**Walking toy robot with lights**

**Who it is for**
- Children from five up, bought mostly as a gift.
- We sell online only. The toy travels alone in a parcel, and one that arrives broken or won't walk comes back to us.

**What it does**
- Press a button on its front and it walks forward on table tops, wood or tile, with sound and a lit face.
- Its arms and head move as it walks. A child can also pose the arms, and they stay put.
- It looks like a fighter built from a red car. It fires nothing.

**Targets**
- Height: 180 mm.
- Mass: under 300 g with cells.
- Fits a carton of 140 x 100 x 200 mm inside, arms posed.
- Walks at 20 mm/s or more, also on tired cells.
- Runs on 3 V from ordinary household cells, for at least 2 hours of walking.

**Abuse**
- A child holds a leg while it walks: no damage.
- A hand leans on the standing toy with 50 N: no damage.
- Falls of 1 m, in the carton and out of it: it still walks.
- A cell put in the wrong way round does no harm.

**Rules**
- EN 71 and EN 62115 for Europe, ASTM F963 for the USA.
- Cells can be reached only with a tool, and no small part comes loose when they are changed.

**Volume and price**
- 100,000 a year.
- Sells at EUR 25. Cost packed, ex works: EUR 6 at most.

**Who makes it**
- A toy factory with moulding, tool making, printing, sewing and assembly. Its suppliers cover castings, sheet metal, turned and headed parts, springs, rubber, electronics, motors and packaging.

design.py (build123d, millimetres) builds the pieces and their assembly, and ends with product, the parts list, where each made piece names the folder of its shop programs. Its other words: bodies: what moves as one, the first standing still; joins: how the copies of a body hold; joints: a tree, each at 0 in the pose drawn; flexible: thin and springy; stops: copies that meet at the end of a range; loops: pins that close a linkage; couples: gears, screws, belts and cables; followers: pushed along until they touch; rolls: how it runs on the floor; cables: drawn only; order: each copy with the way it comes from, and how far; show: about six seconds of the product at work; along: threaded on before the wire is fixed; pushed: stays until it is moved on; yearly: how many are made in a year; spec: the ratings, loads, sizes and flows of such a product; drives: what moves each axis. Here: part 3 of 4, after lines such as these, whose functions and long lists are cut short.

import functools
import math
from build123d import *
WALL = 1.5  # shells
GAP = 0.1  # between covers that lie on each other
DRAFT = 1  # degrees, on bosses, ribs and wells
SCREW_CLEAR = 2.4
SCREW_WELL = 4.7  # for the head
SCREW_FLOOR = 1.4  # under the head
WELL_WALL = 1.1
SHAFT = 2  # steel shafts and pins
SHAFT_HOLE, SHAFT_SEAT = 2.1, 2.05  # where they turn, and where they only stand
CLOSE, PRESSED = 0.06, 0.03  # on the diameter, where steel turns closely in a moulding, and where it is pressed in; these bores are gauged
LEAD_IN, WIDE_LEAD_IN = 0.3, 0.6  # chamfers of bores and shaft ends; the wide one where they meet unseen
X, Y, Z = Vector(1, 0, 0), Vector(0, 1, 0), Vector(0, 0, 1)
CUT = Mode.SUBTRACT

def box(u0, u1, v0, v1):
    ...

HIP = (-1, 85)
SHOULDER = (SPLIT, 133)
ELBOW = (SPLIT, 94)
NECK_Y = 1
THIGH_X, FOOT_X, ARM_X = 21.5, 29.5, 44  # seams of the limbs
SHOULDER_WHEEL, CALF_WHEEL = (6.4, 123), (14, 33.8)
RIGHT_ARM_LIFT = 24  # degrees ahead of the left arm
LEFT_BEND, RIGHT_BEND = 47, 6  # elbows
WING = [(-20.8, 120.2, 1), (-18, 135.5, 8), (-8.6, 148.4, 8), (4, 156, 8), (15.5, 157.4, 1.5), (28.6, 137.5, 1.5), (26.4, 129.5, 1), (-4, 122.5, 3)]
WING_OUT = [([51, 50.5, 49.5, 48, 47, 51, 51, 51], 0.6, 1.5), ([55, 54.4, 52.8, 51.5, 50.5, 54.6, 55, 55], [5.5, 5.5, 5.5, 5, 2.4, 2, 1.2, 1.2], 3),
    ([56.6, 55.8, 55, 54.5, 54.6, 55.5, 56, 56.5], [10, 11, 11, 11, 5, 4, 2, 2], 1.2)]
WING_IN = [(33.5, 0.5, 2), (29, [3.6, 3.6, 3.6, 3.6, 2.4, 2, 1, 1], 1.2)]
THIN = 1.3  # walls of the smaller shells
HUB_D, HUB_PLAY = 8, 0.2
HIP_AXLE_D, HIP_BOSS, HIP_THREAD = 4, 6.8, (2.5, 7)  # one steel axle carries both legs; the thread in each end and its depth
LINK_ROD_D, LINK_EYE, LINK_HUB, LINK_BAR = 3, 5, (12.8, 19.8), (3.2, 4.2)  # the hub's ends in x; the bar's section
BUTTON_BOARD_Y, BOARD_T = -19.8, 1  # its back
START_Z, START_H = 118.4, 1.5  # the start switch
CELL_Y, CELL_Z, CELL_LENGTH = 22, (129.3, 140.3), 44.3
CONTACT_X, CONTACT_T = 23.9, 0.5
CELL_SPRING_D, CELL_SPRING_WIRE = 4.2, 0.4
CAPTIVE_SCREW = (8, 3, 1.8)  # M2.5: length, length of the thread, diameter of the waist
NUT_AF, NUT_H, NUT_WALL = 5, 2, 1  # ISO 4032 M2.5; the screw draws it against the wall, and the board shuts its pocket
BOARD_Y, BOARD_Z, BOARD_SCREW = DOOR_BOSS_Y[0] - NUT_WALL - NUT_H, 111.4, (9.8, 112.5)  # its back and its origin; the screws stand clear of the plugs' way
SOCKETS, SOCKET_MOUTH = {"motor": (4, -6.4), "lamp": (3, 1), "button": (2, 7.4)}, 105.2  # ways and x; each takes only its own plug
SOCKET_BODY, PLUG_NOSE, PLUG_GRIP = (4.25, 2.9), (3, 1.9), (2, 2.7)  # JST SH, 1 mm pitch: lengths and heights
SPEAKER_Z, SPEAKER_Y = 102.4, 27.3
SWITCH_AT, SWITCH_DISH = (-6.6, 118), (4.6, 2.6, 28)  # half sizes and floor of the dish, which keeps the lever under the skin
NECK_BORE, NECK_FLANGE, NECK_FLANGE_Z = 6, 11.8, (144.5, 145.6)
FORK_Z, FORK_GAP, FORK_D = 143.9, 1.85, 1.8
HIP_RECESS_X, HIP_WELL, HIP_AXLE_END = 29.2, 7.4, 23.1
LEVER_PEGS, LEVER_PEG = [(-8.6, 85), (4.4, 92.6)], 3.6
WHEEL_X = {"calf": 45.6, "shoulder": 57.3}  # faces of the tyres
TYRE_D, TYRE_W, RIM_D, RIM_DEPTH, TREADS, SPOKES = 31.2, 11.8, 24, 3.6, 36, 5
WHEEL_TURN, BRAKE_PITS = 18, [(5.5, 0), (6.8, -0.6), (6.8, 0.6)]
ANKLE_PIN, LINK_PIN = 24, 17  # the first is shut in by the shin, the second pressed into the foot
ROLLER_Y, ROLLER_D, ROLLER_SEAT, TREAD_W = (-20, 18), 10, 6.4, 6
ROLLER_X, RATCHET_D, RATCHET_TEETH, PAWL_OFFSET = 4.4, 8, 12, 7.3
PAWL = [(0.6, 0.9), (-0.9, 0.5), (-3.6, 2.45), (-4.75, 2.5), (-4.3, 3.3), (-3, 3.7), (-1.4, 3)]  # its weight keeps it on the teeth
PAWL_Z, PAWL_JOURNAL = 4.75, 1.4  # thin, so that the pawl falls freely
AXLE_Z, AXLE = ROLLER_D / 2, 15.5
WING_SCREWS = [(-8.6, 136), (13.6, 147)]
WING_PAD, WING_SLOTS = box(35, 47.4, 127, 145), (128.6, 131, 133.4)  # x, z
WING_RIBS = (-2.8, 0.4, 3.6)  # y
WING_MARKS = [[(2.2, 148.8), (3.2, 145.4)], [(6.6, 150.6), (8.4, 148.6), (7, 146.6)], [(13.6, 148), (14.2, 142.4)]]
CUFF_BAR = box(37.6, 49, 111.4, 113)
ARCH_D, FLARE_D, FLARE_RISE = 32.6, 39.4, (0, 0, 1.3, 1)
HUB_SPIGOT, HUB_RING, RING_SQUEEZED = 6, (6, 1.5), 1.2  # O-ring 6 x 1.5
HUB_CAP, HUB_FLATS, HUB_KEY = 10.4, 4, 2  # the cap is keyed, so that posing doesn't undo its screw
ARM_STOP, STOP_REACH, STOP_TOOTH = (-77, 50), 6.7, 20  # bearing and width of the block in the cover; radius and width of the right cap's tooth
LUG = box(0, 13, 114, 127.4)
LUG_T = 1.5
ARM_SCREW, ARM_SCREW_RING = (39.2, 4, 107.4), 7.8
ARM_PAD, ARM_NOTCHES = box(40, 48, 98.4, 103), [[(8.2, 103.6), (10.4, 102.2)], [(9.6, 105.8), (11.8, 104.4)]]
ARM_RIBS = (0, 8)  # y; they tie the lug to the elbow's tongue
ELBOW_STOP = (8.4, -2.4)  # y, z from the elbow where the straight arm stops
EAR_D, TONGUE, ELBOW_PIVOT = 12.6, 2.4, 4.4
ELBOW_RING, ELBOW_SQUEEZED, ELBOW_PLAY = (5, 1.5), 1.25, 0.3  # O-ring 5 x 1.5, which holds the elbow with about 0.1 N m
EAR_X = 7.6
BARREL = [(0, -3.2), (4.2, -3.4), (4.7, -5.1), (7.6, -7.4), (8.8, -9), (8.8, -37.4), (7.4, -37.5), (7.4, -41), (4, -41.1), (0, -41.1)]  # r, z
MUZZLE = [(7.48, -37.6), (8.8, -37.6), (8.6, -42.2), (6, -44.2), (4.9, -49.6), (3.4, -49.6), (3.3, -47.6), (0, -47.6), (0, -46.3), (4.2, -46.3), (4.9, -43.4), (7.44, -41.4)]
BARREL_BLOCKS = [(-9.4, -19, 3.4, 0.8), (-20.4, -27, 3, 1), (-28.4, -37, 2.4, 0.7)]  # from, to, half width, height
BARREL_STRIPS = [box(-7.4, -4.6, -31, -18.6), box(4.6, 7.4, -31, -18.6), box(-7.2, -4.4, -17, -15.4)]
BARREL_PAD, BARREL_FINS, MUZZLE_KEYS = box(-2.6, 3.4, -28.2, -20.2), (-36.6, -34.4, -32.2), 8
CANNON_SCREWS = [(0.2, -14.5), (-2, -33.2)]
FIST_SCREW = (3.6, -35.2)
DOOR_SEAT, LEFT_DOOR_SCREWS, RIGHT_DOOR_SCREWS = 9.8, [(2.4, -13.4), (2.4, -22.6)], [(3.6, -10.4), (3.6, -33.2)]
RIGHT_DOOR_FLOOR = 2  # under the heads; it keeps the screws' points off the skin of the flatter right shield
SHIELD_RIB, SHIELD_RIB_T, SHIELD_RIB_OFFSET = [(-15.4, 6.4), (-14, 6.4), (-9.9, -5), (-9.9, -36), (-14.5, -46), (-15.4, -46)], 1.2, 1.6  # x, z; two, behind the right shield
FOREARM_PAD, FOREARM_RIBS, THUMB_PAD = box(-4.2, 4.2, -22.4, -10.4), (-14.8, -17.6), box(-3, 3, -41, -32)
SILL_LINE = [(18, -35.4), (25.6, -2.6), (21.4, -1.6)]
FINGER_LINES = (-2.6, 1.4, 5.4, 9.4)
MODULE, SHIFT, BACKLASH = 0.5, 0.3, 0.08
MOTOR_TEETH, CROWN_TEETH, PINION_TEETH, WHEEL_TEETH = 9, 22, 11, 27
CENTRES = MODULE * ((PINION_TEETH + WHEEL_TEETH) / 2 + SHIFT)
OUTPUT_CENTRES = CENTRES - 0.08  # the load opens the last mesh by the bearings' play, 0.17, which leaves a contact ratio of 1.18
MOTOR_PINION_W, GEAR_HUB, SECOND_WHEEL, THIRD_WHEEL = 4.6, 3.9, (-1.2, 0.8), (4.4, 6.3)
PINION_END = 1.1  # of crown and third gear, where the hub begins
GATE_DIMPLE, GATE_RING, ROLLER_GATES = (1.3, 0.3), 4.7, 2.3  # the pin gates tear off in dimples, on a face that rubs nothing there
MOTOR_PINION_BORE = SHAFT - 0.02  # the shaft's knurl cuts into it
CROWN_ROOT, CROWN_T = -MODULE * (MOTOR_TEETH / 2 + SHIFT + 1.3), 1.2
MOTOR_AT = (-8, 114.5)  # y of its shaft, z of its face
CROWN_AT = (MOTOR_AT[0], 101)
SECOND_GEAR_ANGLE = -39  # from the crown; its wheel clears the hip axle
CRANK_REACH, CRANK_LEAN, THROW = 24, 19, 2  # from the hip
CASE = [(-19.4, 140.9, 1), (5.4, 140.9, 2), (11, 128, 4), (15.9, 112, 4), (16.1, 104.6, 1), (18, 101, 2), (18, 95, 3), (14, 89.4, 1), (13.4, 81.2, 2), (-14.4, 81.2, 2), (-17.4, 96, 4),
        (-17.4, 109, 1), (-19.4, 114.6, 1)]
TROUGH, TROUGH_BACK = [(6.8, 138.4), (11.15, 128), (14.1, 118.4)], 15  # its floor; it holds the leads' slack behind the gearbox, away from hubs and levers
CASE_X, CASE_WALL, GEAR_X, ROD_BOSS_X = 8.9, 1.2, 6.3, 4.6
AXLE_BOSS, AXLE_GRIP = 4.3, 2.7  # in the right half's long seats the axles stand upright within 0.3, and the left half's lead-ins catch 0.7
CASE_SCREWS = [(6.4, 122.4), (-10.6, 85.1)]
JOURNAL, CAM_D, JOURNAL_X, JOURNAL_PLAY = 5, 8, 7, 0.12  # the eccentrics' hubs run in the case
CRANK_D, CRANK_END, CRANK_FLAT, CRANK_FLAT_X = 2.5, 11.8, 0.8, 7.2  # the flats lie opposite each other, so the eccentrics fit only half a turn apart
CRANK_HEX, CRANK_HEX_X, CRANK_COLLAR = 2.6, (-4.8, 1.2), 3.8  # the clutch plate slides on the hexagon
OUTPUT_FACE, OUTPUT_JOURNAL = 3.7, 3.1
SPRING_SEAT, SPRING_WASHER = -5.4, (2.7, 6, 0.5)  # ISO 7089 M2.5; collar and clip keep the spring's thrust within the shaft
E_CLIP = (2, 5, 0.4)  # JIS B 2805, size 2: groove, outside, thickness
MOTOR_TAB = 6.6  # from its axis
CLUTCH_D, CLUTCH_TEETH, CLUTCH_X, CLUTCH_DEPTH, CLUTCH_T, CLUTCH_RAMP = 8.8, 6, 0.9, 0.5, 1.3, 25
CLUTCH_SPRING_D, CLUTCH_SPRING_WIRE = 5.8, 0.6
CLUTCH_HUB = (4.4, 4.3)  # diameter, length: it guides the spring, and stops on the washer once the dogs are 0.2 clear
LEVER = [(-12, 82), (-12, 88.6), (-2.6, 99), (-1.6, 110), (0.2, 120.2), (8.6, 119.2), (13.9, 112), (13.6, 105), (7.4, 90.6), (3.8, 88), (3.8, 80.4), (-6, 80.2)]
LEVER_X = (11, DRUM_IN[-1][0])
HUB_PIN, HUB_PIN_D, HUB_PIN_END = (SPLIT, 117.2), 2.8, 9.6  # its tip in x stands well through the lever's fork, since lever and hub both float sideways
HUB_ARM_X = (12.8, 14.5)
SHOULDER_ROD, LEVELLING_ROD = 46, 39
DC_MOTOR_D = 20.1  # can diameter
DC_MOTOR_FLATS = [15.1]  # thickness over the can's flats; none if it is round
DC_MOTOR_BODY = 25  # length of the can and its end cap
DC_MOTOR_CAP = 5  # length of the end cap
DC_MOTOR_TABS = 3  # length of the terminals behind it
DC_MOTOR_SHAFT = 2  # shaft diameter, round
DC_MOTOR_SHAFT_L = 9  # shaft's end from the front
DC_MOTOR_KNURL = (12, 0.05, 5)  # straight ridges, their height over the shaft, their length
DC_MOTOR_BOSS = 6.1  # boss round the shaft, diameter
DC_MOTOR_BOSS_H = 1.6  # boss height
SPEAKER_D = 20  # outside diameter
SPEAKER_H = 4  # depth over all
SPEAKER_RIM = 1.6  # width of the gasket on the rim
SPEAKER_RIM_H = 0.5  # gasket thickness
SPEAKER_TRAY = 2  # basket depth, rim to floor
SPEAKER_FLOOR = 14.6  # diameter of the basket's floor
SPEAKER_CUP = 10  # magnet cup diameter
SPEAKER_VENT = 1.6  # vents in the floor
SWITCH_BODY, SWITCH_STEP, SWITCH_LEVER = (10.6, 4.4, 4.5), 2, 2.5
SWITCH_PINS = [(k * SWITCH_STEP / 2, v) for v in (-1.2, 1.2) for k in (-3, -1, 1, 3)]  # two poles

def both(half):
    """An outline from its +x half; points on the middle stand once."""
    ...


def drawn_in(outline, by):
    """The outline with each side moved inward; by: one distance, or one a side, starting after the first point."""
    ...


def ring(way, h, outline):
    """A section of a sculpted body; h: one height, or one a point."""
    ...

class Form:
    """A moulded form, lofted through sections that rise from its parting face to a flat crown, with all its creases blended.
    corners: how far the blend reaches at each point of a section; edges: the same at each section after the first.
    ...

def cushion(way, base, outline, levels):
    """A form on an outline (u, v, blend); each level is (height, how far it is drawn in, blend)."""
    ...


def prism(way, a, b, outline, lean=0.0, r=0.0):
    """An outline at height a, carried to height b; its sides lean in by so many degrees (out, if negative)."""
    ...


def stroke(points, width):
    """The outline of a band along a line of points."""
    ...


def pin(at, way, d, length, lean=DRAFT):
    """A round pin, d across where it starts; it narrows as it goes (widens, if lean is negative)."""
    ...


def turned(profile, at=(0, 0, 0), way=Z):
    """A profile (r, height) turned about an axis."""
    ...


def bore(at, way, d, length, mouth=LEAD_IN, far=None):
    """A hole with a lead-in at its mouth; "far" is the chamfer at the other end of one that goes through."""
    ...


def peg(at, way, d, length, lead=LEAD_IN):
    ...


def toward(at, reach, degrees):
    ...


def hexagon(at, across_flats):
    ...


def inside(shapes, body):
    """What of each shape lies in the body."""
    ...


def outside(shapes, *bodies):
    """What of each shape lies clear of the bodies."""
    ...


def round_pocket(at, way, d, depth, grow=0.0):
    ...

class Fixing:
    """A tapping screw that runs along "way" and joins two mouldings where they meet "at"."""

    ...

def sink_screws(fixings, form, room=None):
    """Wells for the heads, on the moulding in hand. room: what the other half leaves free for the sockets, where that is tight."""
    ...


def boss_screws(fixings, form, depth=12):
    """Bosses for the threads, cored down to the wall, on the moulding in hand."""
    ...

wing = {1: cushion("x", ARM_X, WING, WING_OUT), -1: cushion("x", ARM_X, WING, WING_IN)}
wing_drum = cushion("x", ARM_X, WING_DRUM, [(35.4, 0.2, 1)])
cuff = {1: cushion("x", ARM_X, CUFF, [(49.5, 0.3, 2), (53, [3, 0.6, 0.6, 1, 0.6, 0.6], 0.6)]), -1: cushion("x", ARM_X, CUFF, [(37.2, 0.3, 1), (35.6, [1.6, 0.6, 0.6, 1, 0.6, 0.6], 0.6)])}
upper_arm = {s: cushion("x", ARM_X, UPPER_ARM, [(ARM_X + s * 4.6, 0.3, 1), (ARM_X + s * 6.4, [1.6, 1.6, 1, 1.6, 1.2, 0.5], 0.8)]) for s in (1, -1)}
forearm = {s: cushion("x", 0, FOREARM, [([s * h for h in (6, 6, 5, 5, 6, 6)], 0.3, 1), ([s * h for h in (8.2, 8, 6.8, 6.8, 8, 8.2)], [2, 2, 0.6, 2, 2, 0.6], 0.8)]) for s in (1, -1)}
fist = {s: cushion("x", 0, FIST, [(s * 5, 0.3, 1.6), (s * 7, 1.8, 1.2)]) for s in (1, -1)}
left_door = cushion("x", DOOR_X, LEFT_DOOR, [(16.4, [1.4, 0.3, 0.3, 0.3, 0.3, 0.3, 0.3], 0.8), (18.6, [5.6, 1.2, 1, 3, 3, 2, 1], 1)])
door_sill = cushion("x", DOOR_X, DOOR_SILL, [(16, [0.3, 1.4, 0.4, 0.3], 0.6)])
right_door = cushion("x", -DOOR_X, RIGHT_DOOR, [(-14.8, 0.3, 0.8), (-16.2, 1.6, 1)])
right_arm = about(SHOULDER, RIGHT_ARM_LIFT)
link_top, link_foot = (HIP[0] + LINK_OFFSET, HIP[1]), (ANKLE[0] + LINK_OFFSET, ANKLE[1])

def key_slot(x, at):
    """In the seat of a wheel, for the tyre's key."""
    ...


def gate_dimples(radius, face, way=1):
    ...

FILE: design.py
def make_roller():
    r, step = RATCHET_D / 2, 360 / RATCHET_TEETH
    with BuildPart() as part:
        with BuildSketch(Plane.XY.offset(TREAD_W - ROLLER_X)):
            Polygon(*[tuple(Vector(k, 0).rotate(Axis.Z, i * step + a))[:2] for i in range(RATCHET_TEETH) for k, a in ((r - 0.7, 0), (r, 0), (r, 4))], align=None)
        extrude(amount=2 * ROLLER_X - TREAD_W)
        with BuildSketch(Plane.XY.offset(-ROLLER_X)):
            Circle(ROLLER_SEAT / 2)
        extrude(amount=TREAD_W)
        add([bore((0, 0, -ROLLER_X), Z, SHAFT_HOLE, 2 * ROLLER_X, far=LEAD_IN), *gate_dimples(ROLLER_GATES, ROLLER_X)], mode=CUT)
    return part.part


def make_tread():
    with BuildPart() as part:
        with BuildSketch(Plane.XY.offset(-ROLLER_X)):
            Circle(ROLLER_D / 2)
            Circle(ROLLER_SEAT / 2 - 0.1, mode=CUT)  # stretched on
        extrude(amount=TREAD_W - 0.1)
        chamfer(part.edges().filter_by(GeomType.CIRCLE), 0.3)
    return part.part


def make_pawl():
    with BuildPart() as part:
        with BuildSketch(Plane.XY.offset(TREAD_W - ROLLER_X + 0.3)):
            Circle(1.25)
            Polygon(*PAWL, align=None)
        extrude(amount=2 * ROLLER_X - TREAD_W - 0.3)
        Cylinder(1.1, 2 * ROLLER_X)
        Cylinder(PAWL_JOURNAL / 2, 2 * ROLLER_X + 4)
    return part.part


link_length = math.dist(link_top, link_foot)
link_lean = math.degrees(math.atan2(link_top[0] - link_foot[0], link_top[1] - link_foot[1]))
LINK_SLANT = [(LINK_HUB[1] - LINK_BAR[0] / 2 - THIGH_X, -3), (FOOT_X - THIGH_X, 6 - link_length)]  # x, z of the bar's ends


def make_levelling_link():
    """About its upper eye. It buckles at 110 N, which is 29 N on the toe."""
    ((top, high), (out, low)), half, wide = LINK_SLANT, LINK_BAR[0] / 2, LINK_BAR[1] / 2
    centre = [(top, 0, half - 0.1), (top, high, half), (out, low, half), (out, 3 - link_length, 0.95), (out, -link_length, 0.95)]
    with BuildPart() as part:
        add(prism("y", -wide, wide, [(x + s * t, z) for s in (1, -1) for x, z, t in centre[::s]]))
        add([pin((LINK_HUB[1] - THIGH_X, 0, 0), -X, LINK_EYE, LINK_HUB[1] - LINK_HUB[0], 0.5), pin((out - 1, 0, -link_length), X, 4.8, 2, 0)])
        add(bore((LINK_HUB[0] - THIGH_X, 0, 0), X, LINK_ROD_D + CLOSE, 8, WIDE_LEAD_IN), mode=CUT)
        add(bore((out - 1, 0, -link_length), X, SHAFT + CLOSE, 2, far=LEAD_IN), mode=CUT)
    return part.part


# ---------------------------------------------------------------- arms

wing_screws = [Fixing((ARM_X, *at), X) for at in WING_SCREWS]
arm_screw = Fixing(ARM_SCREW, X)
wheel_well = Fixing((ARM_X - LUG_T, *SHOULDER_WHEEL), X)  # its long screw runs through the arm's lugs into the rim's boss
WING_X = WING_IN[-1][0]
cap_x = WING_X + WALL + RING_SQUEEZED

def on_wing(side):
    """The shell of either half of a shoulder cover, on the moulding in hand."""
    add([wing[side]()] + [wing_drum()] * (side < 0))
    add(inside([prism("y", -25, -6, WING_PAD), *[prism("z", 147, 160, box(39, 50.4, y, y + 2)) for y in WING_RIBS]], wing[side](-0.6)))
    add(outside([prism("y", -25, -10, box(34, 45.6, z, z + 0.9)) for z in WING_SLOTS], wing[side](-0.36)), mode=CUT)
    if side > 0:
        raised = [[p + X * k for p in section] for section, k in zip(wing[1].rings, FLARE_RISE)]
        add(inside([pin((49, *SHOULDER_WHEEL), X, FLARE_D, 10, 3)], Form(raised, [p[2] for p in WING], [r for *_, r in WING_OUT])(0.05)))
        add(inside([prism("x", 46, 58, stroke(o, 0.9)) for o in WING_MARKS], wing[1](-0.3)))
    add([wing[side](WALL, 1)] + [wing_drum(WALL, 1)] * (side < 0), mode=CUT)


def arch():
    return pin((ARM_X - 1, *SHOULDER_WHEEL), X, ARCH_D + 0.5, 18)


def lug_notch():
    return prism("x", ARM_X - LUG_T - GAP, ARM_X + 1, box(LUG[0][0] - GAP, LUG[1][0] + GAP, 113, 120))


@functools.cache
def make_left_shoulder_outer():
    with BuildPart() as part:
        on_wing(1)
        add(arch(), mode=CUT)
        boss_screws(wing_screws, wing[1])
    return part.part


@functools.cache
def make_left_shoulder_inner():
    with BuildPart() as part:
        on_wing(-1)
        add(inside([wheel_well.tube()], wing[-1](0.7).fuse(wing_drum(0.7))))
        add([wheel_well.well(), wheel_well.hole(), lug_notch(), pin((WING_X - 1, *SHOULDER), X, HUB_SPIGOT + 0.2, 4, 0)], mode=CUT)
        sink_screws(wing_screws, wing[-1])
        middle, wide = ARM_STOP  # the right cap's tooth meets it
        block = [toward(SHOULDER, r, middle + s * wide / 2) for r, s in ((6, -1), (HUB_CAP / 2 + 0.3, 0), (6, 1), (9, 1), (9, -1))]
        add(inside([prism("x", WING_X + 1, cap_x + HUB_KEY + SCREW_FLOOR, block, 0.5)], wing[-1](0.7)))
    return part.part


def make_right_shoulder_outer():
    return mirror(make_left_shoulder_outer(), Plane.YZ)


def make_right_shoulder_inner():
    return mirror(make_left_shoulder_inner(), Plane.YZ)


def tongue(side):
    """How thick each half of it is; the O-ring presses the outer half against its ear."""
    return TONGUE - ELBOW_PLAY * (side < 0)


def elbow_groove():
    return round_pocket((ARM_X - TONGUE + ELBOW_SQUEEZED, *ELBOW), -X, ELBOW_RING[0] + 2 * ELBOW_RING[1] + 0.4, 2)


def arm_pockets(side, grow=0.0):
    """Room for the forearm's ear, and on the outer side for the tyre."""
    ear = round_pocket((ARM_X + side * tongue(side), *ELBOW), X * side, EAR_D + 0.6, 10, grow)
    return [ear] + [round_pocket((ARM_X + LUG_T, *SHOULDER_WHEEL), X, TYRE_D + 0.4, 12, grow)] * (side > 0)


def upper_arm_half(side):
    """The shell of either half of an upper arm, on the moulding in hand."""
    add([cuff[side](), upper_arm[side]()])
    add(inside([prism("y", -17, -10, CUFF_BAR, r=0.7)], cuff[side](-0.7)))
    add(inside([prism("y", -9, -2.6, ARM_PAD)], upper_arm[side](-0.35)))
    if side < 0:
        add(pin((ARM_X - 5.6, *ARM_SCREW[1:]), -X, ARM_SCREW_RING, 1.4, 10))
        add(outside([prism("x", ARM_X - 8, ARM_X - 4, stroke(o, 0.8)) for o in ARM_NOTCHES], upper_arm[side](0.35)), mode=CUT)
    ribs = [prism("x", ARM_X - side * 2, ARM_X + side * 10, box(y - 0.55, y + 0.55, 90, 120), -0.6) for y in ARM_RIBS]
    add(outside([cuff[side](WALL, 1), upper_arm[side](WALL, 1)], *arm_pockets(side, 1.1), *ribs), mode=CUT)
    add(arm_pockets(side), mode=CUT)
    add([pin((ARM_X, *ELBOW), X * side, EAR_D - 0.4, tongue(side)), *outside([prism("x", ARM_X, ARM_X + side * LUG_T, LUG, DRAFT, 2)], cuff[side](0.7, 1))])
    reach, level = ELBOW_STOP
    add(prism("x", ARM_X, ARM_X + side * (tongue(side) - 0.1), [(ELBOW[0] + y, ELBOW[1] + z) for y, z in ((4.4, 3), (reach, 0), (reach, level + 0.02), (4.4, level + 0.02))]))
    add([pin((ARM_X - 3, *at), X, d, 6, 0) for at, d in ((ELBOW, ELBOW_PIVOT + 0.2), (SHOULDER_WHEEL, SCREW_CLEAR))], mode=CUT)


@functools.cache
def make_left_upper_arm_outer():
    with BuildPart() as part:
        upper_arm_half(1)
        add(outside(inside([arm_screw.boss()], upper_arm[1](0.7, 5)), arm_pockets(1, 0.3)[1]))
        add([arm_screw.pilot(5.6), key_slot(ARM_X + LUG_T, SHOULDER_WHEEL)], mode=CUT)
    return part.part


@functools.cache
def make_left_upper_arm_inner():
    with BuildPart() as part:
        upper_arm_half(-1)
        add([pin(arm_screw.at, -X, SCREW_WELL + 2.6, 3.2), arm_screw.socket()])
        add([arm_screw.well(), arm_screw.hole(), elbow_groove()], mode=CUT)
    return part.part


def make_right_upper_arm_outer():
    return mirror(make_left_upper_arm_outer(), Plane.YZ)


def make_right_upper_arm_inner():
    return mirror(make_left_upper_arm_inner(), Plane.YZ)


# Forearms and shields lie about the elbow. "out" is the side of the shield: 1 on the left arm, -1 on the right.

def elbow_screw(out):
    return Fixing((-out * (TONGUE + 1.6), 0, 0), X * out)


def door_screws(out):
    places, floor = (LEFT_DOOR_SCREWS, SCREW_FLOOR) if out > 0 else (RIGHT_DOOR_SCREWS, RIGHT_DOOR_FLOOR)
    return [Fixing((out * DOOR_SEAT, *at), X * out, floor=floor) for at in places]


def ear(side, depth=0.0):
    r = EAR_D / 2 - depth
    return turned([(0, -bool(depth)), (r, -bool(depth)), (r - 0.15, EAR_X - depth - 0.8), (r - 0.9, EAR_X - depth), (0, EAR_X - depth)], (0, 0, 0), X * side)


def elbow_heel(side, bend=0):
    """Meets the tooth on the upper arm's tongue when the arm is straightened to that bend."""
    reach, level = ELBOW_STOP
    face = [tuple(Vector(y, level).rotate(Axis.Z, bend))[:2] for y in (5, reach)]
    return prism("x", 0, side * TONGUE, [*face, (reach, -8.6), (5, -8.6)])


def tongue_slot(side):
    return [pin((side * TONGUE, 0, 0), -X * side, EAR_D + 0.6, TONGUE + 1, -DRAFT), prism("x", side * TONGUE, -side, box(-9, 9, -1, 9), -DRAFT)]


def door_wells(out, grow=0.0):
    return [f.well(grow, 8) for f in door_screws(out)]


def elbow_half(side, out):
    """The ear's pivot, and on the outer half the seats of the shield, on the moulding in hand."""
    screw = elbow_screw(out)
    add(tongue_slot(side), mode=CUT)
    add(pin((side * TONGUE, 0, 0), X * side, SCREW_WELL + 2 * WELL_WALL + 0.6, EAR_X - TONGUE - 0.7, -DRAFT))
    if side == out:
        add(pin((side * TONGUE, 0, 0), -X * side, ELBOW_PIVOT, TONGUE + abs(screw.at.X), 0.5))  # the screw seats on its end
        add(screw.pilot(10), mode=CUT)
        add([pin(f.at, -f.way, SCREW_WELL + 2 * WELL_WALL, 3.6 if out > 0 else 4.3, -DRAFT) for f in door_screws(out)])
        add([*door_wells(out), *[f.hole() for f in door_screws(out)]], mode=CUT)
    else:
        add([screw.well(), screw.hole(), pin(screw.at, screw.way, ELBOW_PIVOT + 0.15, 2, 0)], mode=CUT)


fist_screw = Fixing((0, *FIST_SCREW), X)
cannon_screws = [Fixing((0, *at), -X) for at in CANNON_SCREWS]


def wrist(side, depth=0.0):
    return prism("x", -side * bool(depth), side * (5 - depth), box(-3 + depth, 7 - depth, -33, -25), DRAFT)


def fist_slot(side):
    return prism("x", side * 1.6, -side, box(-10, -3, -40, -33), -2)


def forearm_half(side):
    with BuildPart() as part:
        add([forearm[side](), fist[side](), wrist(side), ear(side), elbow_heel(side)])
        add(inside([prism("y", -10, 0, FOREARM_PAD)], forearm[side](-0.9)))
        add(inside([prism("y", -10, 0, box(-2, 2, z, z + 0.9)) for z in FOREARM_RIBS], forearm[side](-1.25)))
        add(inside([prism("y", -12, -3, THUMB_PAD)], fist[side](-0.4)))
        fingers = [prism("x", 0, side * 9, box(y - 3.6, y - 0.4, -50, -39.4), DRAFT, 1) for y in FINGER_LINES]
        add(inside(fingers, fist[side](-0.6)))
        add([forearm[side](THIN, 1), fist[side](THIN, 1), wrist(side, 1.2), ear(side, THIN)], mode=CUT)
        add(fist_slot(side), mode=CUT)
        elbow_half(side, 1)
        (boss_screws if side > 0 else sink_screws)([fist_screw], fist[side])
    return part.part


def make_forearm_outer():
    return forearm_half(1)


def make_forearm_inner():
    return forearm_half(-1)


def barrel(side):
    """The cannon's half, as a form that can be called with a depth."""
    def at_depth(depth=0.0, past=0.0):
        body = turned(drawn_in(BARREL, [depth] * (len(BARREL) - 1) + [0]))
        return inside([body], prism("x", -side * past, side * 12, box(-12, 12, -50, 0)))[0]
    return at_depth


def barrel_mouth():
    return pin((0, 0, -42), Z, 9, 4, 0)


def cannon_half(side):
    with BuildPart() as part:
        add([barrel(side)(), ear(side), elbow_heel(side, RIGHT_BEND)])
        add([prism("x", 0, side * w, box(s * 7, s * (8.8 + h), a, b), 3) for a, b, w, h in BARREL_BLOCKS for s in (1, -1)])
        add(inside([prism("x", side * 3, side * 11, o, 1) for o in BARREL_STRIPS], turned([(0, -10), (9.4, -10), (9.4, -36), (0, -36)])))
        if side > 0:
            add(prism("x", 7.7, 9.3, BARREL_PAD, 8, 1))
            add([pin((6.4, *at), X, 7.3, 2.5, 5) for at in CANNON_SCREWS])
        add([prism("x", 0, side * 2.4, box(8.4, 10.4, z, z + 1), 4) for z in BARREL_FINS])
        add([barrel(side)(THIN, 1), ear(side, THIN), barrel_mouth()], mode=CUT)
        elbow_half(side, -1)
        (boss_screws if side < 0 else sink_screws)(cannon_screws, barrel(side))
    return part.part


def make_cannon_outer():
    return cannon_half(-1)


def make_cannon_inner():
    return cannon_half(1)


def make_cannon_tip():
    with BuildPart() as part:
        with BuildSketch(Plane.XZ):
            Polygon(*MUZZLE, align=None)
        revolve(axis=Axis.Z)
        key = prism("z", MUZZLE[0][1], MUZZLE[2][1] + 0.3, box(8, 9.15, -0.9, 0.9), 2)
        add([key.rotate(Axis.Z, (k + 0.5) * 360 / MUZZLE_KEYS) for k in range(MUZZLE_KEYS)])
    return part.part


def make_left_shield():
    with BuildPart() as part:
        add([left_door(), door_sill()])
        add(inside([prism("x", 15, 18, stroke(SILL_LINE, 0.9))], door_sill(-0.35)))
        add([left_door(WALL, 1), door_sill(WALL, 1)], mode=CUT)
        gussets = [prism("x", DOOR_SEAT, DOOR_SEAT + 10, box(y - 3.3, y + 3.3, z - 0.45, z + 0.45), -0.6) for y, z in LEFT_DOOR_SCREWS]
        add(inside(gussets, left_door(0.7, 12)))
        boss_screws(door_screws(1), left_door)
    return part.part


def make_right_shield():
    with BuildPart() as part:
        add(right_door())
        add(right_door(WALL, 1), mode=CUT)
        (y, _), half = RIGHT_DOOR_SCREWS[0], SHIELD_RIB_T / 2
        blades = [prism("x", -16, -9, box(y + s * SHIELD_RIB_OFFSET - half, y + s * SHIELD_RIB_OFFSET + half, -52, 8), 0.6) for s in (1, -1)]
        add(inside(blades, prism("y", y - 4, y + 4, SHIELD_RIB)))
        boss_screws(door_screws(-1), right_door)
    return part.part


# ---------------------------------------------------------------- the drive

def bearing(a, b):
    return math.degrees(math.atan2(b[1] - a[1], b[0] - a[0]))


crank_turn = 90 - CRANK_LEAN
crank_at = toward(HIP, CRANK_REACH, crank_turn)
second_at = toward(CROWN_AT, CENTRES, SECOND_GEAR_ANGLE)
second_reach = math.dist(second_at, crank_at)
third_at = toward(second_at, CENTRES, bearing(second_at, crank_at) - math.degrees(math.acos((second_reach ** 2 + CENTRES ** 2 - OUTPUT_CENTRES ** 2) / (2 * second_reach * CENTRES))))


def meshed(pinion_at, wheel_at, wheel_turn):
    """How far a pinion is turned, to have a tooth in the wheel's gap."""
    line = bearing(pinion_at, wheel_at)
    return line + (line + 180 + 180 / WHEEL_TEETH - wheel_turn) * WHEEL_TEETH / PINION_TEETH


third_turn = meshed(third_at, crank_at, crank_turn)
second_turn = meshed(second_at, third_at, third_turn)
crown_turn = meshed(CROWN_AT, second_at, second_turn)
motor_turn = 180 + (crown_turn - 90 - 180 / CROWN_TEETH) * CROWN_TEETH / MOTOR_TEETH
case_screws = [Fixing((0, *at), X) for at in CASE_SCREWS]
case = {s: cushion("x", 0, CASE, [(s * CASE_X, 0.12, 0.5)]) for s in (1, -1)}


def across(at, turn=0, x=0):
    """The place of a round piece whose axis lies across the robot."""
    return Plane((x, *at), x_dir=Y, z_dir=X).location * Rot(0, 0, turn)


def teeth(count, shift, a, b):
    """Involute teeth of 20 degrees from height a to b."""
    pitch, slope = MODULE * count / 2, math.radians(20)
    base, tip, root = pitch * math.cos(slope), pitch + MODULE * (1 + shift - (count < 12) * 0.1), pitch - MODULE * (1.25 - shift)
    involute = lambda r: math.tan(t := math.acos(min(base / r, 1))) - t
    half = lambda r: (MODULE * (math.pi / 2 + 2 * shift * math.tan(slope)) - BACKLASH) / 2 / pitch + involute(pitch) - involute(r)
    low, edges = max(base, root), []
    for k in range(count):
        at = lambda r, s, k=k: Vector(r * math.cos(t := k * math.tau / count + s * half(r)), r * math.sin(t), a)
        flank = [low, (low + tip) / 2, tip]
        edges += [Edge.make_three_point_arc(*[at(r, -1) for r in flank]), Edge.make_line(at(tip, -1), at(tip, 1)), Edge.make_three_point_arc(*[at(r, 1) for r in flank[::-1]]),
                  Edge.make_line(at(root, 1), at(root, -1, k + 1))] + [Edge.make_line(at(root, s), at(low, s)) for s in (1, -1) if low > root]
    return Solid.extrude(Face(Wire(edges)), Z * (b - a))


def hub_on(low, way):
    """The dimples in the top (1) or bottom (-1) face, the hub on the other side, and the bore from the height "low" up, on the wheel in hand."""
    end, face = (low, GEAR_X)[::way]
    add(turned([(0, PINION_END), (GEAR_HUB / 2, PINION_END), (GEAR_HUB / 2 - 0.12, end), (0, end)]))
    add([bore((0, 0, low), Z, SHAFT_HOLE, GEAR_X - low, far=LEAD_IN), *gate_dimples(GATE_RING, face, way)], mode=CUT)


def make_motor_pinion():
    with BuildPart() as part:
        add(teeth(MOTOR_TEETH, SHIFT, 0, MOTOR_PINION_W))
        add(bore((0, 0, 0), Z, MOTOR_PINION_BORE, MOTOR_PINION_W, far=0.2), mode=CUT)
    return part.part


def make_crown_gear():
    pitch, root = MODULE * CROWN_TEETH / 2, CROWN_ROOT
    with BuildPart() as part:
        add(pin((0, 0, root - CROWN_T), Z, 2 * pitch + 1.6, CROWN_T, 0))
        tooth = Solid.make_loft([Wire.make_polygon(ring("x", r, [(-w, root - 0.1), (w, root - 0.1), (t, root + 1.1), (-t, root + 1.1)])) for r, w, t in ((pitch - 0.2, 0.44, 0.14), (pitch + 0.7, 0.52, 0.08))], ruled=True)
        add([tooth.rotate(Axis.Z, k * 360 / CROWN_TEETH) for k in range(CROWN_TEETH)])
        add(teeth(PINION_TEETH, SHIFT, root, PINION_END))
        hub_on(root - CROWN_T, -1)
    return part.part


def make_second_gear():
    with BuildPart() as part:
        add([teeth(WHEEL_TEETH, 0, *SECOND_WHEEL), teeth(PINION_TEETH, SHIFT, SECOND_WHEEL[1], GEAR_X)])
        hub_on(SECOND_WHEEL[0], -1)
    return part.part


def make_third_gear():
    with BuildPart() as part:
        add([teeth(WHEEL_TEETH, 0, *THIRD_WHEEL), teeth(PINION_TEETH, SHIFT, PINION_END, THIRD_WHEEL[0])])
        hub_on(SECOND_WHEEL[0], 1)
    return part.part


def clutch_teeth(root, way, turn):
    """Ramped dogs, which ride over each other under overload; greased, they let go between 19 and 27 mN m."""
    width, run = lambda r: r * math.pi / CLUTCH_TEETH / 2, CLUTCH_DEPTH / math.tan(math.radians(CLUTCH_RAMP))
    dog = Solid.make_loft([Wire.make_polygon(ring("x", r, [(s * (width(r) - 0.03 + k * run / 2), root + way * h) for s, k, h in ((-1, 1, 0), (1, 1, 0), (1, -1, CLUTCH_DEPTH), (-1, -1, CLUTCH_DEPTH))]))
                           for r in (2.8, CLUTCH_D / 2 - 0.45)], ruled=True)
    return [dog.rotate(Axis.Z, (k + turn) * 360 / CLUTCH_TEETH) for k in range(CLUTCH_TEETH)]


def make_output_gear():
    with BuildPart() as part:
        add(teeth(WHEEL_TEETH, 0, CLUTCH_X + CLUTCH_DEPTH, OUTPUT_FACE))
        add(clutch_teeth(CLUTCH_X + CLUTCH_DEPTH, -1, 0))
        add([bore((0, 0, CLUTCH_X + CLUTCH_DEPTH), Z, OUTPUT_JOURNAL + CLOSE, OUTPUT_FACE), *gate_dimples(GATE_RING, OUTPUT_FACE)], mode=CUT)
    return part.part


def make_clutch_plate():
    back, (hub, reach) = CLUTCH_X - CLUTCH_T, CLUTCH_HUB
    with BuildPart() as part:
        add([pin((0, 0, back), Z, CLUTCH_D, CLUTCH_T, 0), pin((0, 0, back), -Z, hub, reach, 0.6)])
        add(clutch_teeth(CLUTCH_X, 1, 0.5))
        add([prism("z", back - reach - 1, CLUTCH_X + 1, hexagon((0, 0), CRANK_HEX + CLOSE)), bore((0, 0, CLUTCH_X), -Z, CRANK_HEX - 0.1, 1, 0.5)], mode=CUT)
    return part.part


def crank_flat(side, start):
    return prism("z", side * start, side * (CRANK_END + 1), box(-side * CRANK_FLAT, -side * 3, -3, 3))


def make_eccentric():
    """Pressed on until the shaft's end meets the floor of its bore."""
    flange = CASE_X + 0.2
    with BuildPart() as part:
        add([peg((0, 0, flange), -Z, JOURNAL, flange - JOURNAL_X), pin((THROW, 0, flange), Z, CAM_D + 1.4, 1.2, 0), peg((THROW, 0, flange + 1.2), Z, CAM_D, LEVER_X[1] - flange - 1.2)])
        add(pin((THROW + 1.4, 0, flange + 1.2), Z, 2.4, 4, -DRAFT), mode=CUT)
        add(outside([bore((0, 0, JOURNAL_X), Z, CRANK_D - PRESSED, CRANK_END - JOURNAL_X)], crank_flat(1, JOURNAL_X + LEAD_IN)), mode=CUT)
    return part.part


clip_x = SPRING_SEAT - SPRING_WASHER[2] - E_CLIP[2]
crank_groove = (clip_x - 0.04, clip_x + E_CLIP[2])


def crank_profile(body):
    """(r, z), with that radius where the hexagon is."""
    r, journal, collar, (a, b) = CRANK_D / 2, OUTPUT_JOURNAL / 2, CRANK_COLLAR / 2, CRANK_HEX_X
    return [(0, -CRANK_END), (r - LEAD_IN, -CRANK_END), (r, LEAD_IN - CRANK_END), (r, a), (body, a), (body, b), (journal, b), (journal, OUTPUT_FACE), (collar, OUTPUT_FACE), (collar, JOURNAL_X - 0.1),
            (r, JOURNAL_X - 0.1), (r, CRANK_END - LEAD_IN), (r - LEAD_IN, CRANK_END), (0, CRANK_END)]


def make_crankshaft():
    with BuildPart() as part:
        add(turned(crank_profile(CRANK_D / 2 + 0.02)))
        add(prism("z", *CRANK_HEX_X, hexagon((0, 0), CRANK_HEX)))
        add(turned([(r, h) for r, h in box(E_CLIP[0] / 2, 2, *crank_groove)]), mode=CUT)
        add([crank_flat(s, CRANK_FLAT_X) for s in (1, -1)], mode=CUT)
    return part.part


def rod(length, d=SHAFT, lead=LEAD_IN):
    with BuildPart() as part:
        Cylinder(d / 2, length)
        chamfer(part.edges().filter_by(GeomType.CIRCLE), lead)
    return part.part


def make_axle():
    return rod(AXLE)


def make_ankle_pin():
    return rod(ANKLE_PIN)


def make_link_pin():
    return rod(LINK_PIN)


def make_shoulder_rod():
    return rod(SHOULDER_ROD)


def make_levelling_rod():
    return rod(LEVELLING_ROD, LINK_ROD_D, WIDE_LEAD_IN)


def make_hip_axle():
    d, deep = HIP_THREAD
    with BuildPart() as part:
        add(rod(2 * HIP_AXLE_END, HIP_AXLE_D))
        add([pin((0, 0, s * HIP_AXLE_END), -Z * s, d, deep, 0) for s in (1, -1)], mode=CUT)
    return part.part


def sleeve(d, wall, length):
    with BuildPart() as part:
        with BuildSketch():
            Circle(d / 2)
            Circle(d / 2 - wall, mode=CUT)
        extrude(amount=length)
    return part.part


def make_clutch_spring():
    return sleeve(CLUTCH_SPRING_D, CLUTCH_SPRING_WIRE, CLUTCH_X - CLUTCH_T - SPRING_SEAT)


def make_cell_spring():
    return sleeve(CELL_SPRING_D, CELL_SPRING_WIRE, 2 * CONTACT_X - CELL_LENGTH)


def motor_seats():
    """Half holes for the motor's two bosses, and the way out for its terminals."""
    y, z = MOTOR_AT
    return [pin((0, y, z - 3), Z, DC_MOTOR_BOSS + 0.1, DC_MOTOR_BODY + 7, 0),
            *[prism("z", z + DC_MOTOR_BODY - 1, z + DC_MOTOR_BODY + 3, box(-1.5, 1.5, y + s * MOTOR_TAB - 1, y + s * MOTOR_TAB + 1)) for s in (1, -1)]]


def trough(side, sunk, x):
    """From the seam out to x, with its floor sunk so far into the case's wall."""
    return prism("x", 0, side * x, [*[(y - sunk, z) for y, z in TROUGH], (TROUGH_BACK, TROUGH[-1][1]), (TROUGH_BACK, TROUGH[0][1])], 0.7)


def trough_room(side, sunk=0.0):
    (top, high), middle, (bottom, low) = TROUGH
    outline = [(top - sunk - 0.25, high + 0.6), (middle[0] - sunk, middle[1]), (bottom - sunk + 0.2, low - 0.6), (TROUGH_BACK + 2, low - 0.6), (TROUGH_BACK + 2, high + 0.6)]
    return prism("x", side * (CASE_X - CASE_WALL), -side, drawn_in(outline, [0.12, 0.12, 0, 0, 0]), -0.6)


def case_half(side):
    y, z = MOTOR_AT
    ends = [GEAR_X] * 3 if side > 0 else [CROWN_T - CROWN_ROOT, -SECOND_WHEEL[0], -SECOND_WHEEL[0]]
    axles = [(at, end + GAP) for at, end in zip((CROWN_AT, second_at, third_at), ends)]  # with the x of their bosses' faces
    with BuildPart() as part:
        add([case[side](), trough(side, 0.8, CASE_X - 0.1).cut(trough_room(side))])
        add(case[side](CASE_WALL, 1), mode=CUT)
        add(inside([prism("x", 0, side * CASE_X, box(-20, y + 6.4, z - 1.4, z - 0.15), -0.6)], case[side](0.6)))  # the motor stands on it
        add([pin((side * (CASE_X - 1), *at), -X * side, AXLE_BOSS, CASE_X - 1 - x) for at, x in axles])
        add(pin((side * (CASE_X - 1), *crank_at), -X * side, JOURNAL + 2.4, CASE_X - 1 - JOURNAL_X))
        add(pin((side * (CASE_X - 0.5), *HIP), X * side, HIP_BOSS, LEVER_X[0] - 0.2 - CASE_X + 0.5))
        add(inside([pin((side * ROD_BOSS_X, *at), X * side, d, CASE_X - 0.8 - ROD_BOSS_X, -DRAFT) for at, d in ((HIP, HIP_BOSS), (link_top, LINK_ROD_D + 2.8))], case[side](0.5)))
        add([bore((side * x, *at), X * side, SHAFT_SEAT, AXLE / 2 - x + GAP, 0.4 if side > 0 else LEAD_IN) for at, x in axles], mode=CUT)
        add([pin((side * x, *at), X * side, SHAFT_SEAT + 0.1, AXLE / 2 - x - AXLE_GRIP, 0.8) for at, x in axles if AXLE / 2 - x > 2 * AXLE_GRIP], mode=CUT)
        through = [(crank_at, JOURNAL + JOURNAL_PLAY, JOURNAL_X, CASE_X), (SHOULDER, SHAFT_SEAT, CASE_X - CASE_WALL, CASE_X),
                   (link_top, LINK_ROD_D - PRESSED, ROD_BOSS_X, CASE_X), (HIP, HIP_AXLE_D - PRESSED, ROD_BOSS_X, LEVER_X[0] - 0.2)]
        add([bore((side * a, *at), X * side, d, b - a, 0.2, LEAD_IN) for at, d, a, b in through], mode=CUT)
        add(motor_seats(), mode=CUT)
        low = case_screws[1].at
        add(inside([prism("x", 0, side * CASE_X, box(low.Y - 1.6, low.Y + 1.6, 80, low.Z), -0.6)], case[side](0.5)))  # ties the boss to the floor
        if side > 0:
            boss_screws(case_screws, case[side])
        else:
            sink_screws(case_screws, case[side], prism("x", -2, 2, box(low.Y - 3, 12, low.Z - 1.4, 130)))
    return part.part


def make_gearbox_left():
    return case_half(1)


def make_gearbox_right():
    return case_half(-1)


def make_drive_lever():
    fork = bearing(HIP, HUB_PIN)
    with BuildPart() as part:
        with BuildSketch() as outline:
            Polygon(*LEVER, align=None)
            fillet(outline.vertices(), 1.5)
            with Locations(crank_at):
                SlotCenterToCenter(2 * THROW + 0.2, CAM_D + 0.15, rotation=crank_turn, mode=CUT)
            with Locations(toward(HUB_PIN, 3, fork)):
                SlotCenterToCenter(6.4, HUB_PIN_D + 0.15, rotation=fork, mode=CUT)
        thick = LEVER_X[1] - LEVER_X[0]
        extrude(amount=thick)
        add([bore((*at, 0), Z, d, thick, far=LEAD_IN) for at, d in ((HIP, HIP_AXLE_D + 0.2), *[(at, LEVER_PEG) for at in LEVER_PEGS])], mode=CUT)
    return part.part


hub_screw = Fixing((cap_x + HUB_KEY, *SHOULDER), -X)


def shoulder_hub(rocker):
    """Along z, with the shoulder's axis as its own; the left one also carries the fork that turns the head."""
    a, b = HUB_ARM_X
    fork = [((NECK_Y + s * (FORK_GAP + FORK_D) / 2, FORK_Z), FORK_D, NECK_FLANGE / 2 + 0.25) for s in (1, -1)]
    tips = [((p[0] - SHOULDER[0], p[1] - SHOULDER[1]), d, end) for p, d, end in [(HUB_PIN, HUB_PIN_D, HUB_PIN_END)] + fork * rocker]
    with BuildPart() as part:
        with BuildSketch(Plane.XY.offset(a)):
            Circle(HUB_D / 2 + 1)
            for (u, v), d, _ in tips:
                with Locations((u / 2, v / 2)):
                    SlotCenterToCenter(math.hypot(u, v), d + 1.6, rotation=bearing((0, 0), (u, v)))
            if rocker:
                Polygon((0, 0), tips[1][0], tips[2][0], align=None)
        extrude(amount=b - a)
        add([peg((u, v, a), -Z, d, a - end) for (u, v), d, end in tips])
        add([pin((0, 0, a), -Z, 4.6, a - CASE_X - 0.2), pin((0, 0, b), Z, HUB_D + 0.25, WING_X - b, 0.7), pin((0, 0, WING_X), Z, HUB_SPIGOT, hub_screw.at.X - WING_X, 0)])
        add([prism("z", cap_x - 0.1, cap_x + 3, box(-4, 4, s * HUB_FLATS / 2, s * 4)) for s in (1, -1)], mode=CUT)
        add(prism("z", a, 25.6, box(-HUB_D / 2 - 1.8, HUB_D / 2 + 1.8, -1, 1), 0.6))  # keeps the hub in the torso
        add([pin((0, 0, SHOULDER_ROD / 2 + 0.2), -Z, SHAFT_SEAT, SHOULDER_ROD / 2 - 7.8, -0.6), Fixing((0, 0, hub_screw.at.X), -Z).pilot(7.2)], mode=CUT)
    return part.part


def make_shoulder_hub():
    return shoulder_hub(False)


def make_rocker_hub():
    return shoulder_hub(True)


stop_turn = 180 - ARM_STOP[0] - (ARM_STOP[1] + STOP_TOOTH) / 2 + RIGHT_ARM_LIFT  # of the tooth, seen from the right


def hub_cap(tooth):
    with BuildPart() as part:
        add(pin((0, 0, 0), Z, HUB_CAP, HUB_KEY + SCREW_FLOOR))
        if tooth:
            add(prism("z", 0, HUB_KEY + SCREW_FLOOR, [toward((0, 0), r, stop_turn + s * STOP_TOOTH / 2) for r, s in ((4.5, -1), (STOP_REACH, -1), (STOP_REACH, 1), (4.5, 1))], 0.5))
        with BuildSketch():
            Circle(HUB_SPIGOT / 2 + 0.1)
            Rectangle(HUB_CAP, HUB_FLATS + 0.12, mode=Mode.INTERSECT)
        extrude(amount=HUB_KEY, mode=CUT)
        Cylinder(SCREW_CLEAR / 2, 8, mode=CUT)
    return part.part


def make_hub_cap():
    return hub_cap(False)


def make_stop_cap():
    """On the right hub: its tooth keeps the long cannon out of the path of the leg, before and behind."""
    return hub_cap(True)


# ---------------------------------------------------------------- bought parts

def dc_motor_helper(width, top, length):
    with BuildSketch(Plane.XY.offset(top)) as outline:
        Circle(width / 2)
        for flats in DC_MOTOR_FLATS:
            Rectangle(width + 1, flats + width - DC_MOTOR_D, mode=Mode.INTERSECT)
    return extrude(outline.sketch, -length)

def make_dc_motor_motor():
    top = Align.CENTER, Align.CENTER, Align.MAX
    with BuildPart() as motor:
        add(dc_motor_helper(DC_MOTOR_D, 0, DC_MOTOR_BODY - DC_MOTOR_CAP))
        fillet(motor.faces().sort_by(Axis.Z)[-1].edges(), 0.9)  # the can is drawn from sheet
        add(dc_motor_helper(DC_MOTOR_D - 1, DC_MOTOR_CAP - DC_MOTOR_BODY, DC_MOTOR_CAP))  # plastic end cap
        Cylinder(DC_MOTOR_BOSS / 2, DC_MOTOR_BOSS_H, align=(Align.CENTER, Align.CENTER, Align.MIN))
        Cylinder(DC_MOTOR_SHAFT / 2 + 0.02, 2 * DC_MOTOR_BOSS_H + 2, mode=Mode.SUBTRACT)
        with Locations((0, 0, -DC_MOTOR_BODY)):
            Cylinder(DC_MOTOR_BOSS / 2, DC_MOTOR_TABS / 2, align=top)  # rear bearing
        with Locations((-MOTOR_TAB, 0, -DC_MOTOR_BODY), (MOTOR_TAB, 0, -DC_MOTOR_BODY)):
            Box(0.4, DC_MOTOR_D * 0.1, DC_MOTOR_TABS, align=top)  # terminals
    return motor.part


def make_dc_motor_shaft():
    with BuildPart() as shaft:
        with Locations((0, 0, -DC_MOTOR_BOSS_H - 0.9)):
            Cylinder(DC_MOTOR_SHAFT / 2, DC_MOTOR_SHAFT_L + DC_MOTOR_BOSS_H + 0.9, align=(Align.CENTER, Align.CENTER, Align.MIN))
        chamfer(shaft.edges().group_by(Axis.Z)[-1], 0.2)
        ridges, height, length = DC_MOTOR_KNURL
        with BuildSketch(Plane.XY.offset(DC_MOTOR_SHAFT_L - 0.4)):
            with PolarLocations(DC_MOTOR_SHAFT / 2, ridges):
                Polygon((height, 0), (-2 * height, 3 * height), (-2 * height, -3 * height), align=None)
        extrude(amount=-length)
    return shaft.part


def make_speaker_basket():
    a, b, g = SPEAKER_D / 2 - SPEAKER_RIM - 0.8, SPEAKER_FLOOR / 2, -SPEAKER_RIM_H
    with BuildPart() as basket:
        with BuildSketch(Plane.XZ):  # 0.5 mm sheet, pressed to a tray with a flat rim
            with BuildLine():
                Polyline((0, -SPEAKER_TRAY), (b, -SPEAKER_TRAY), (a, g), (SPEAKER_D / 2, g), (SPEAKER_D / 2, g - 0.5), (a + 0.5, g - 0.5), (b + 0.4, -SPEAKER_TRAY - 0.5), (0, -SPEAKER_TRAY - 0.5), close=True)
            make_face()
        revolve(axis=Axis.Z)
        with PolarLocations((SPEAKER_CUP + SPEAKER_FLOOR) / 4, 6):
            Cylinder(SPEAKER_VENT / 2, 100, mode=Mode.SUBTRACT)
        with Locations((0, 0, -SPEAKER_H)):
            Cylinder(SPEAKER_CUP / 2, SPEAKER_H - SPEAKER_TRAY, align=(Align.CENTER, Align.CENTER, Align.MIN))  # the magnet in its cup
        fillet(basket.edges().group_by(Axis.Z)[0], 0.5)
    return basket.part


def make_speaker_cone():
    a, g, c = SPEAKER_D / 2 - SPEAKER_RIM, -SPEAKER_RIM_H, SPEAKER_CUP * 0.36
    roll, low = 0.07 * SPEAKER_D, -SPEAKER_TRAY + 0.6
    with BuildPart() as cone:
        with BuildSketch(Plane.XZ):  # rim, roll, cone and dome: one curve drawn twice, 0.25 mm apart
            with BuildLine():
                for up in (0, 0.25):
                    Line((a - 0.02, g + up), (a - 0.8, g + up))
                    ThreePointArc((a - 0.8, g + up), (a - 0.8 - roll / 2, g + up + 0.1 * roll), (a - 0.8 - roll, g + up))
                    Line((a - 0.8 - roll, g + up), (c, low + up))
                    ThreePointArc((c, low + up), (c / 2, low + up + 0.19 * c), (0, low + up + 0.25 * c))
                Line((a - 0.02, g), (a - 0.02, g + 0.25))
                Line((0, low + 0.25 * c), (0, low + 0.25 * c + 0.25))
            make_face()
        revolve(axis=Axis.Z)
    return cone.part


def make_speaker_gasket():
    with BuildPart() as gasket:
        Cylinder(SPEAKER_D / 2, SPEAKER_RIM_H, align=(Align.CENTER, Align.CENTER, Align.MAX))
        Cylinder(SPEAKER_D / 2 - SPEAKER_RIM, SPEAKER_RIM_H, align=(Align.CENTER, Align.CENTER, Align.MAX), mode=Mode.SUBTRACT)
    return gasket.part


def make_speaker_terminals():
    wide = (SPEAKER_FLOOR - SPEAKER_CUP) / 2 - 0.6
    with BuildPart() as terminals:
        with Locations((0, -(SPEAKER_FLOOR + SPEAKER_CUP) / 4, -SPEAKER_TRAY - 0.5)):
            Box(SPEAKER_CUP * 0.38, wide, 0.6, align=(Align.CENTER, Align.CENTER, Align.MAX))
        with Locations((-SPEAKER_CUP * 0.1, -(SPEAKER_FLOOR + SPEAKER_CUP) / 4, -SPEAKER_TRAY - 1.1), (SPEAKER_CUP * 0.1, -(SPEAKER_FLOOR + SPEAKER_CUP) / 4, -SPEAKER_TRAY - 1.1)):
            Cylinder(min(wide, SPEAKER_CUP * 0.2) * 0.4, 0.2, align=(Align.CENTER, Align.CENTER, Align.MAX))  # solder
    return terminals.part


def make_switch_body():
    length, width, height = SWITCH_BODY
    top = Align.CENTER, Align.CENTER, Align.MAX
    with BuildPart() as part:
        Box(length - 0.4, width - 0.4, height, align=top)
        Box(length, width, height - 0.8, align=top)  # steel frame folded round it
        Box(2.2 + 2 * SWITCH_STEP, 1.7, 2, mode=CUT)
        with Locations(*[(*at, -height - 0.4) for at in SWITCH_PINS]):
            Box(0.6, 0.4, 3)
    return part.part


def make_switch_lever():
    with BuildPart() as part:
        with Locations((0, 0, -0.95)):
            Box(2, 1.5, SWITCH_LEVER + 0.95, align=(Align.CENTER, Align.CENTER, Align.MIN))
    return part.part


def make_start_switch():
    with BuildPart() as part:
        Box(5.1, 5.1, 1.1, align=(Align.CENTER, Align.CENTER, Align.MIN))
        with Locations((0, 0, 1.1)):
            Cylinder(1.05, 1.4, mode=CUT)
    return part.part


def make_start_plunger():
    return turned([(0, 0.7), (1, 0.7), (1, START_H), (0, START_H)])


def make_cell():
    return turned([(0, 0), (4.75, 0), (5.15, 0.5), (5.15, 42.6), (4.75, 43.1), (1.85, 43.1), (1.85, CELL_LENGTH), (0, CELL_LENGTH)])


def make_led():
    with BuildPart() as part:
        add(turned([(0, 0), (1.9, 0), (1.9, 1), (1.5, 1), (1.5, 3.66), (0, 3.66)]))
        with Locations((0, 0, 3.66)):
            Sphere(1.5)
        with Locations((0, 0, -2)), GridLocations(2.5, 1, 2, 1):
            Box(0.5, 0.5, 4)
    return part.part


def screw(d, head, high, length, point):
    """A pan head screw with a cross recess."""
    with BuildPart() as part:
        add(turned([(0, -length), (d / 2 - point[0], -length), (d / 2, point[1] - length), (d / 2, 0), (head / 2, 0), (head / 2, high * 0.55), (head / 3, high), (0, high)]))
        with Locations((0, 0, high)):
            Box(head * 0.5, 0.5, 1.8, mode=CUT)
            Box(0.5, head * 0.5, 1.8, mode=CUT)
    return part.part


def make_tapping_screw(length):
    return screw(2.2, 4.2, 1.83, length, (0.9, 1.76))


def make_door_screw():
    length, thread, waist = CAPTIVE_SCREW
    with BuildPart() as part:
        add(screw(2.5, 5, 2.1, length, (0.3, 0.3)))
        add(turned(box(waist / 2, 2, thread - length, 0)), mode=CUT)
    return part.part


def make_hip_screw():
    return screw(HIP_THREAD[0], 5, 2.1, 5, (0.3, 0.3))


def make_door_nut():
    with BuildPart() as part:
        add(prism("z", 0, NUT_H, hexagon((0, 0), NUT_AF)))
        Cylinder(1.25, 6, mode=CUT)
    return part.part


def make_socket(ways):
    """It lies on z = 0, with its mouth at y = 0 and open toward +y."""
    length, high = SOCKET_BODY
    with BuildPart() as part:
        add(prism("z", 0, high, box(-ways / 2 - 1, ways / 2 + 1, -length, 0)))
        add(plug_nose(ways), mode=CUT)
    return part.part


def plug_nose(ways, tight=0.0):
    """With the rib that keys it; its flanks hold it by friction."""
    (deep, nose), half, low = PLUG_NOSE, (ways + 1 + tight) / 2, (SOCKET_BODY[1] - PLUG_NOSE[1]) / 2
    return prism("y", -deep, 0, both([(0, low), (half - 0.4, low), (half - 0.4, low + 0.7), (half, low + 0.7), (half, low + nose), (0, low + nose)]))


def make_plug(ways):
    (length, high), half = PLUG_GRIP, ways / 2 + 1
    with BuildPart() as part:
        add([plug_nose(ways, PRESSED), prism("y", 0, length, box(-half, half, SOCKET_BODY[1] - high, SOCKET_BODY[1]))])
    return part.part


def make_e_clip():
    groove, outer, thick = E_CLIP
    with BuildPart() as part:
        with BuildSketch():
            Circle(outer / 2)
            Circle(groove / 2, mode=CUT)
            Polygon(*[(u, v) for v, u in both([(0.85, 0), (0.85, 0.9), (1.2, 2.6)])][::-1], align=None, mode=CUT)
        extrude(amount=thick)
    return part.part


def make_washer():
    inner, outer, thick = SPRING_WASHER
    return sleeve(outer, (outer - inner) / 2, thick)


def make_friction_ring():
    return Solid.make_torus(sum(HUB_RING) / 2, HUB_RING[1] / 2)


def make_elbow_ring():
    return Solid.make_torus(sum(ELBOW_RING) / 2, ELBOW_RING[1] / 2)


# ---------------------------------------------------------------- assembly

HERE = Location()
SIDES = (1, -1)
ELBOW_RANGE = [(0, 75), (RIGHT_BEND, 70)]
RIGHT_ARM_RANGE = [0, 360 - ARM_STOP[1] - STOP_TOOTH]  # the left arm turns all round
RATCHET_TURN = 17  # a pawl has just dropped behind a tooth


def facing(side, x, at, turn=0):
    """The place of a round piece that looks outward on the left (1) or the right (-1)."""
    return Plane((side * x, *at), x_dir=Y * side, z_dir=X * side).location * Rot(0, 0, turn)


def paired(fixing, left=HERE, right=HERE):
    """The places of a screw of the left side and of its mirror image."""
    twin = Fixing((-fixing.at.X, fixing.at.Y, fixing.at.Z), (-fixing.way.X, fixing.way.Y, fixing.way.Z), floor=fixing.floor)
    return [left * fixing.place, right * twin.place]


def looking(at, way, x_dir=X):
    return Plane(at, x_dir=x_dir, z_dir=way).location


feet = [Pos(s * FOOT_X, 0, 0) for s in SIDES]
arms = [HERE, right_arm]
rollers = [(s * FOOT_X, y) for s in SIDES for y in ROLLER_Y]
motor_place = Pos(0, *MOTOR_AT) * Rot(180, 0, 0) * Rot(0, 0, 90)
speaker_place = looking((0, SPEAKER_Y, SPEAKER_Z), Y)
switch_place = looking((SWITCH_AT[0], BOARD_Y + SWITCH_BODY[2], SWITCH_AT[1]), Y)
socket_places = {name: looking((x, BOARD_Y - BOARD_T, SOCKET_MOUTH), -Y) for name, (_, x) in SOCKETS.items()}
start_place = looking((0, BUTTON_BOARD_Y - BOARD_T, START_Z), -Y)
wheels = [facing(s, WHEEL_X["calf"], CALF_WHEEL, WHEEL_TURN) for s in SIDES] + [arm * facing(s, WHEEL_X["shoulder"], SHOULDER_WHEEL, WHEEL_TURN) for s, arm in zip(SIDES, arms)]
cell_ends = [(-1, CELL_Z[0]), (1, CELL_Z[1])]  # the end of the bay where each cell's spring is
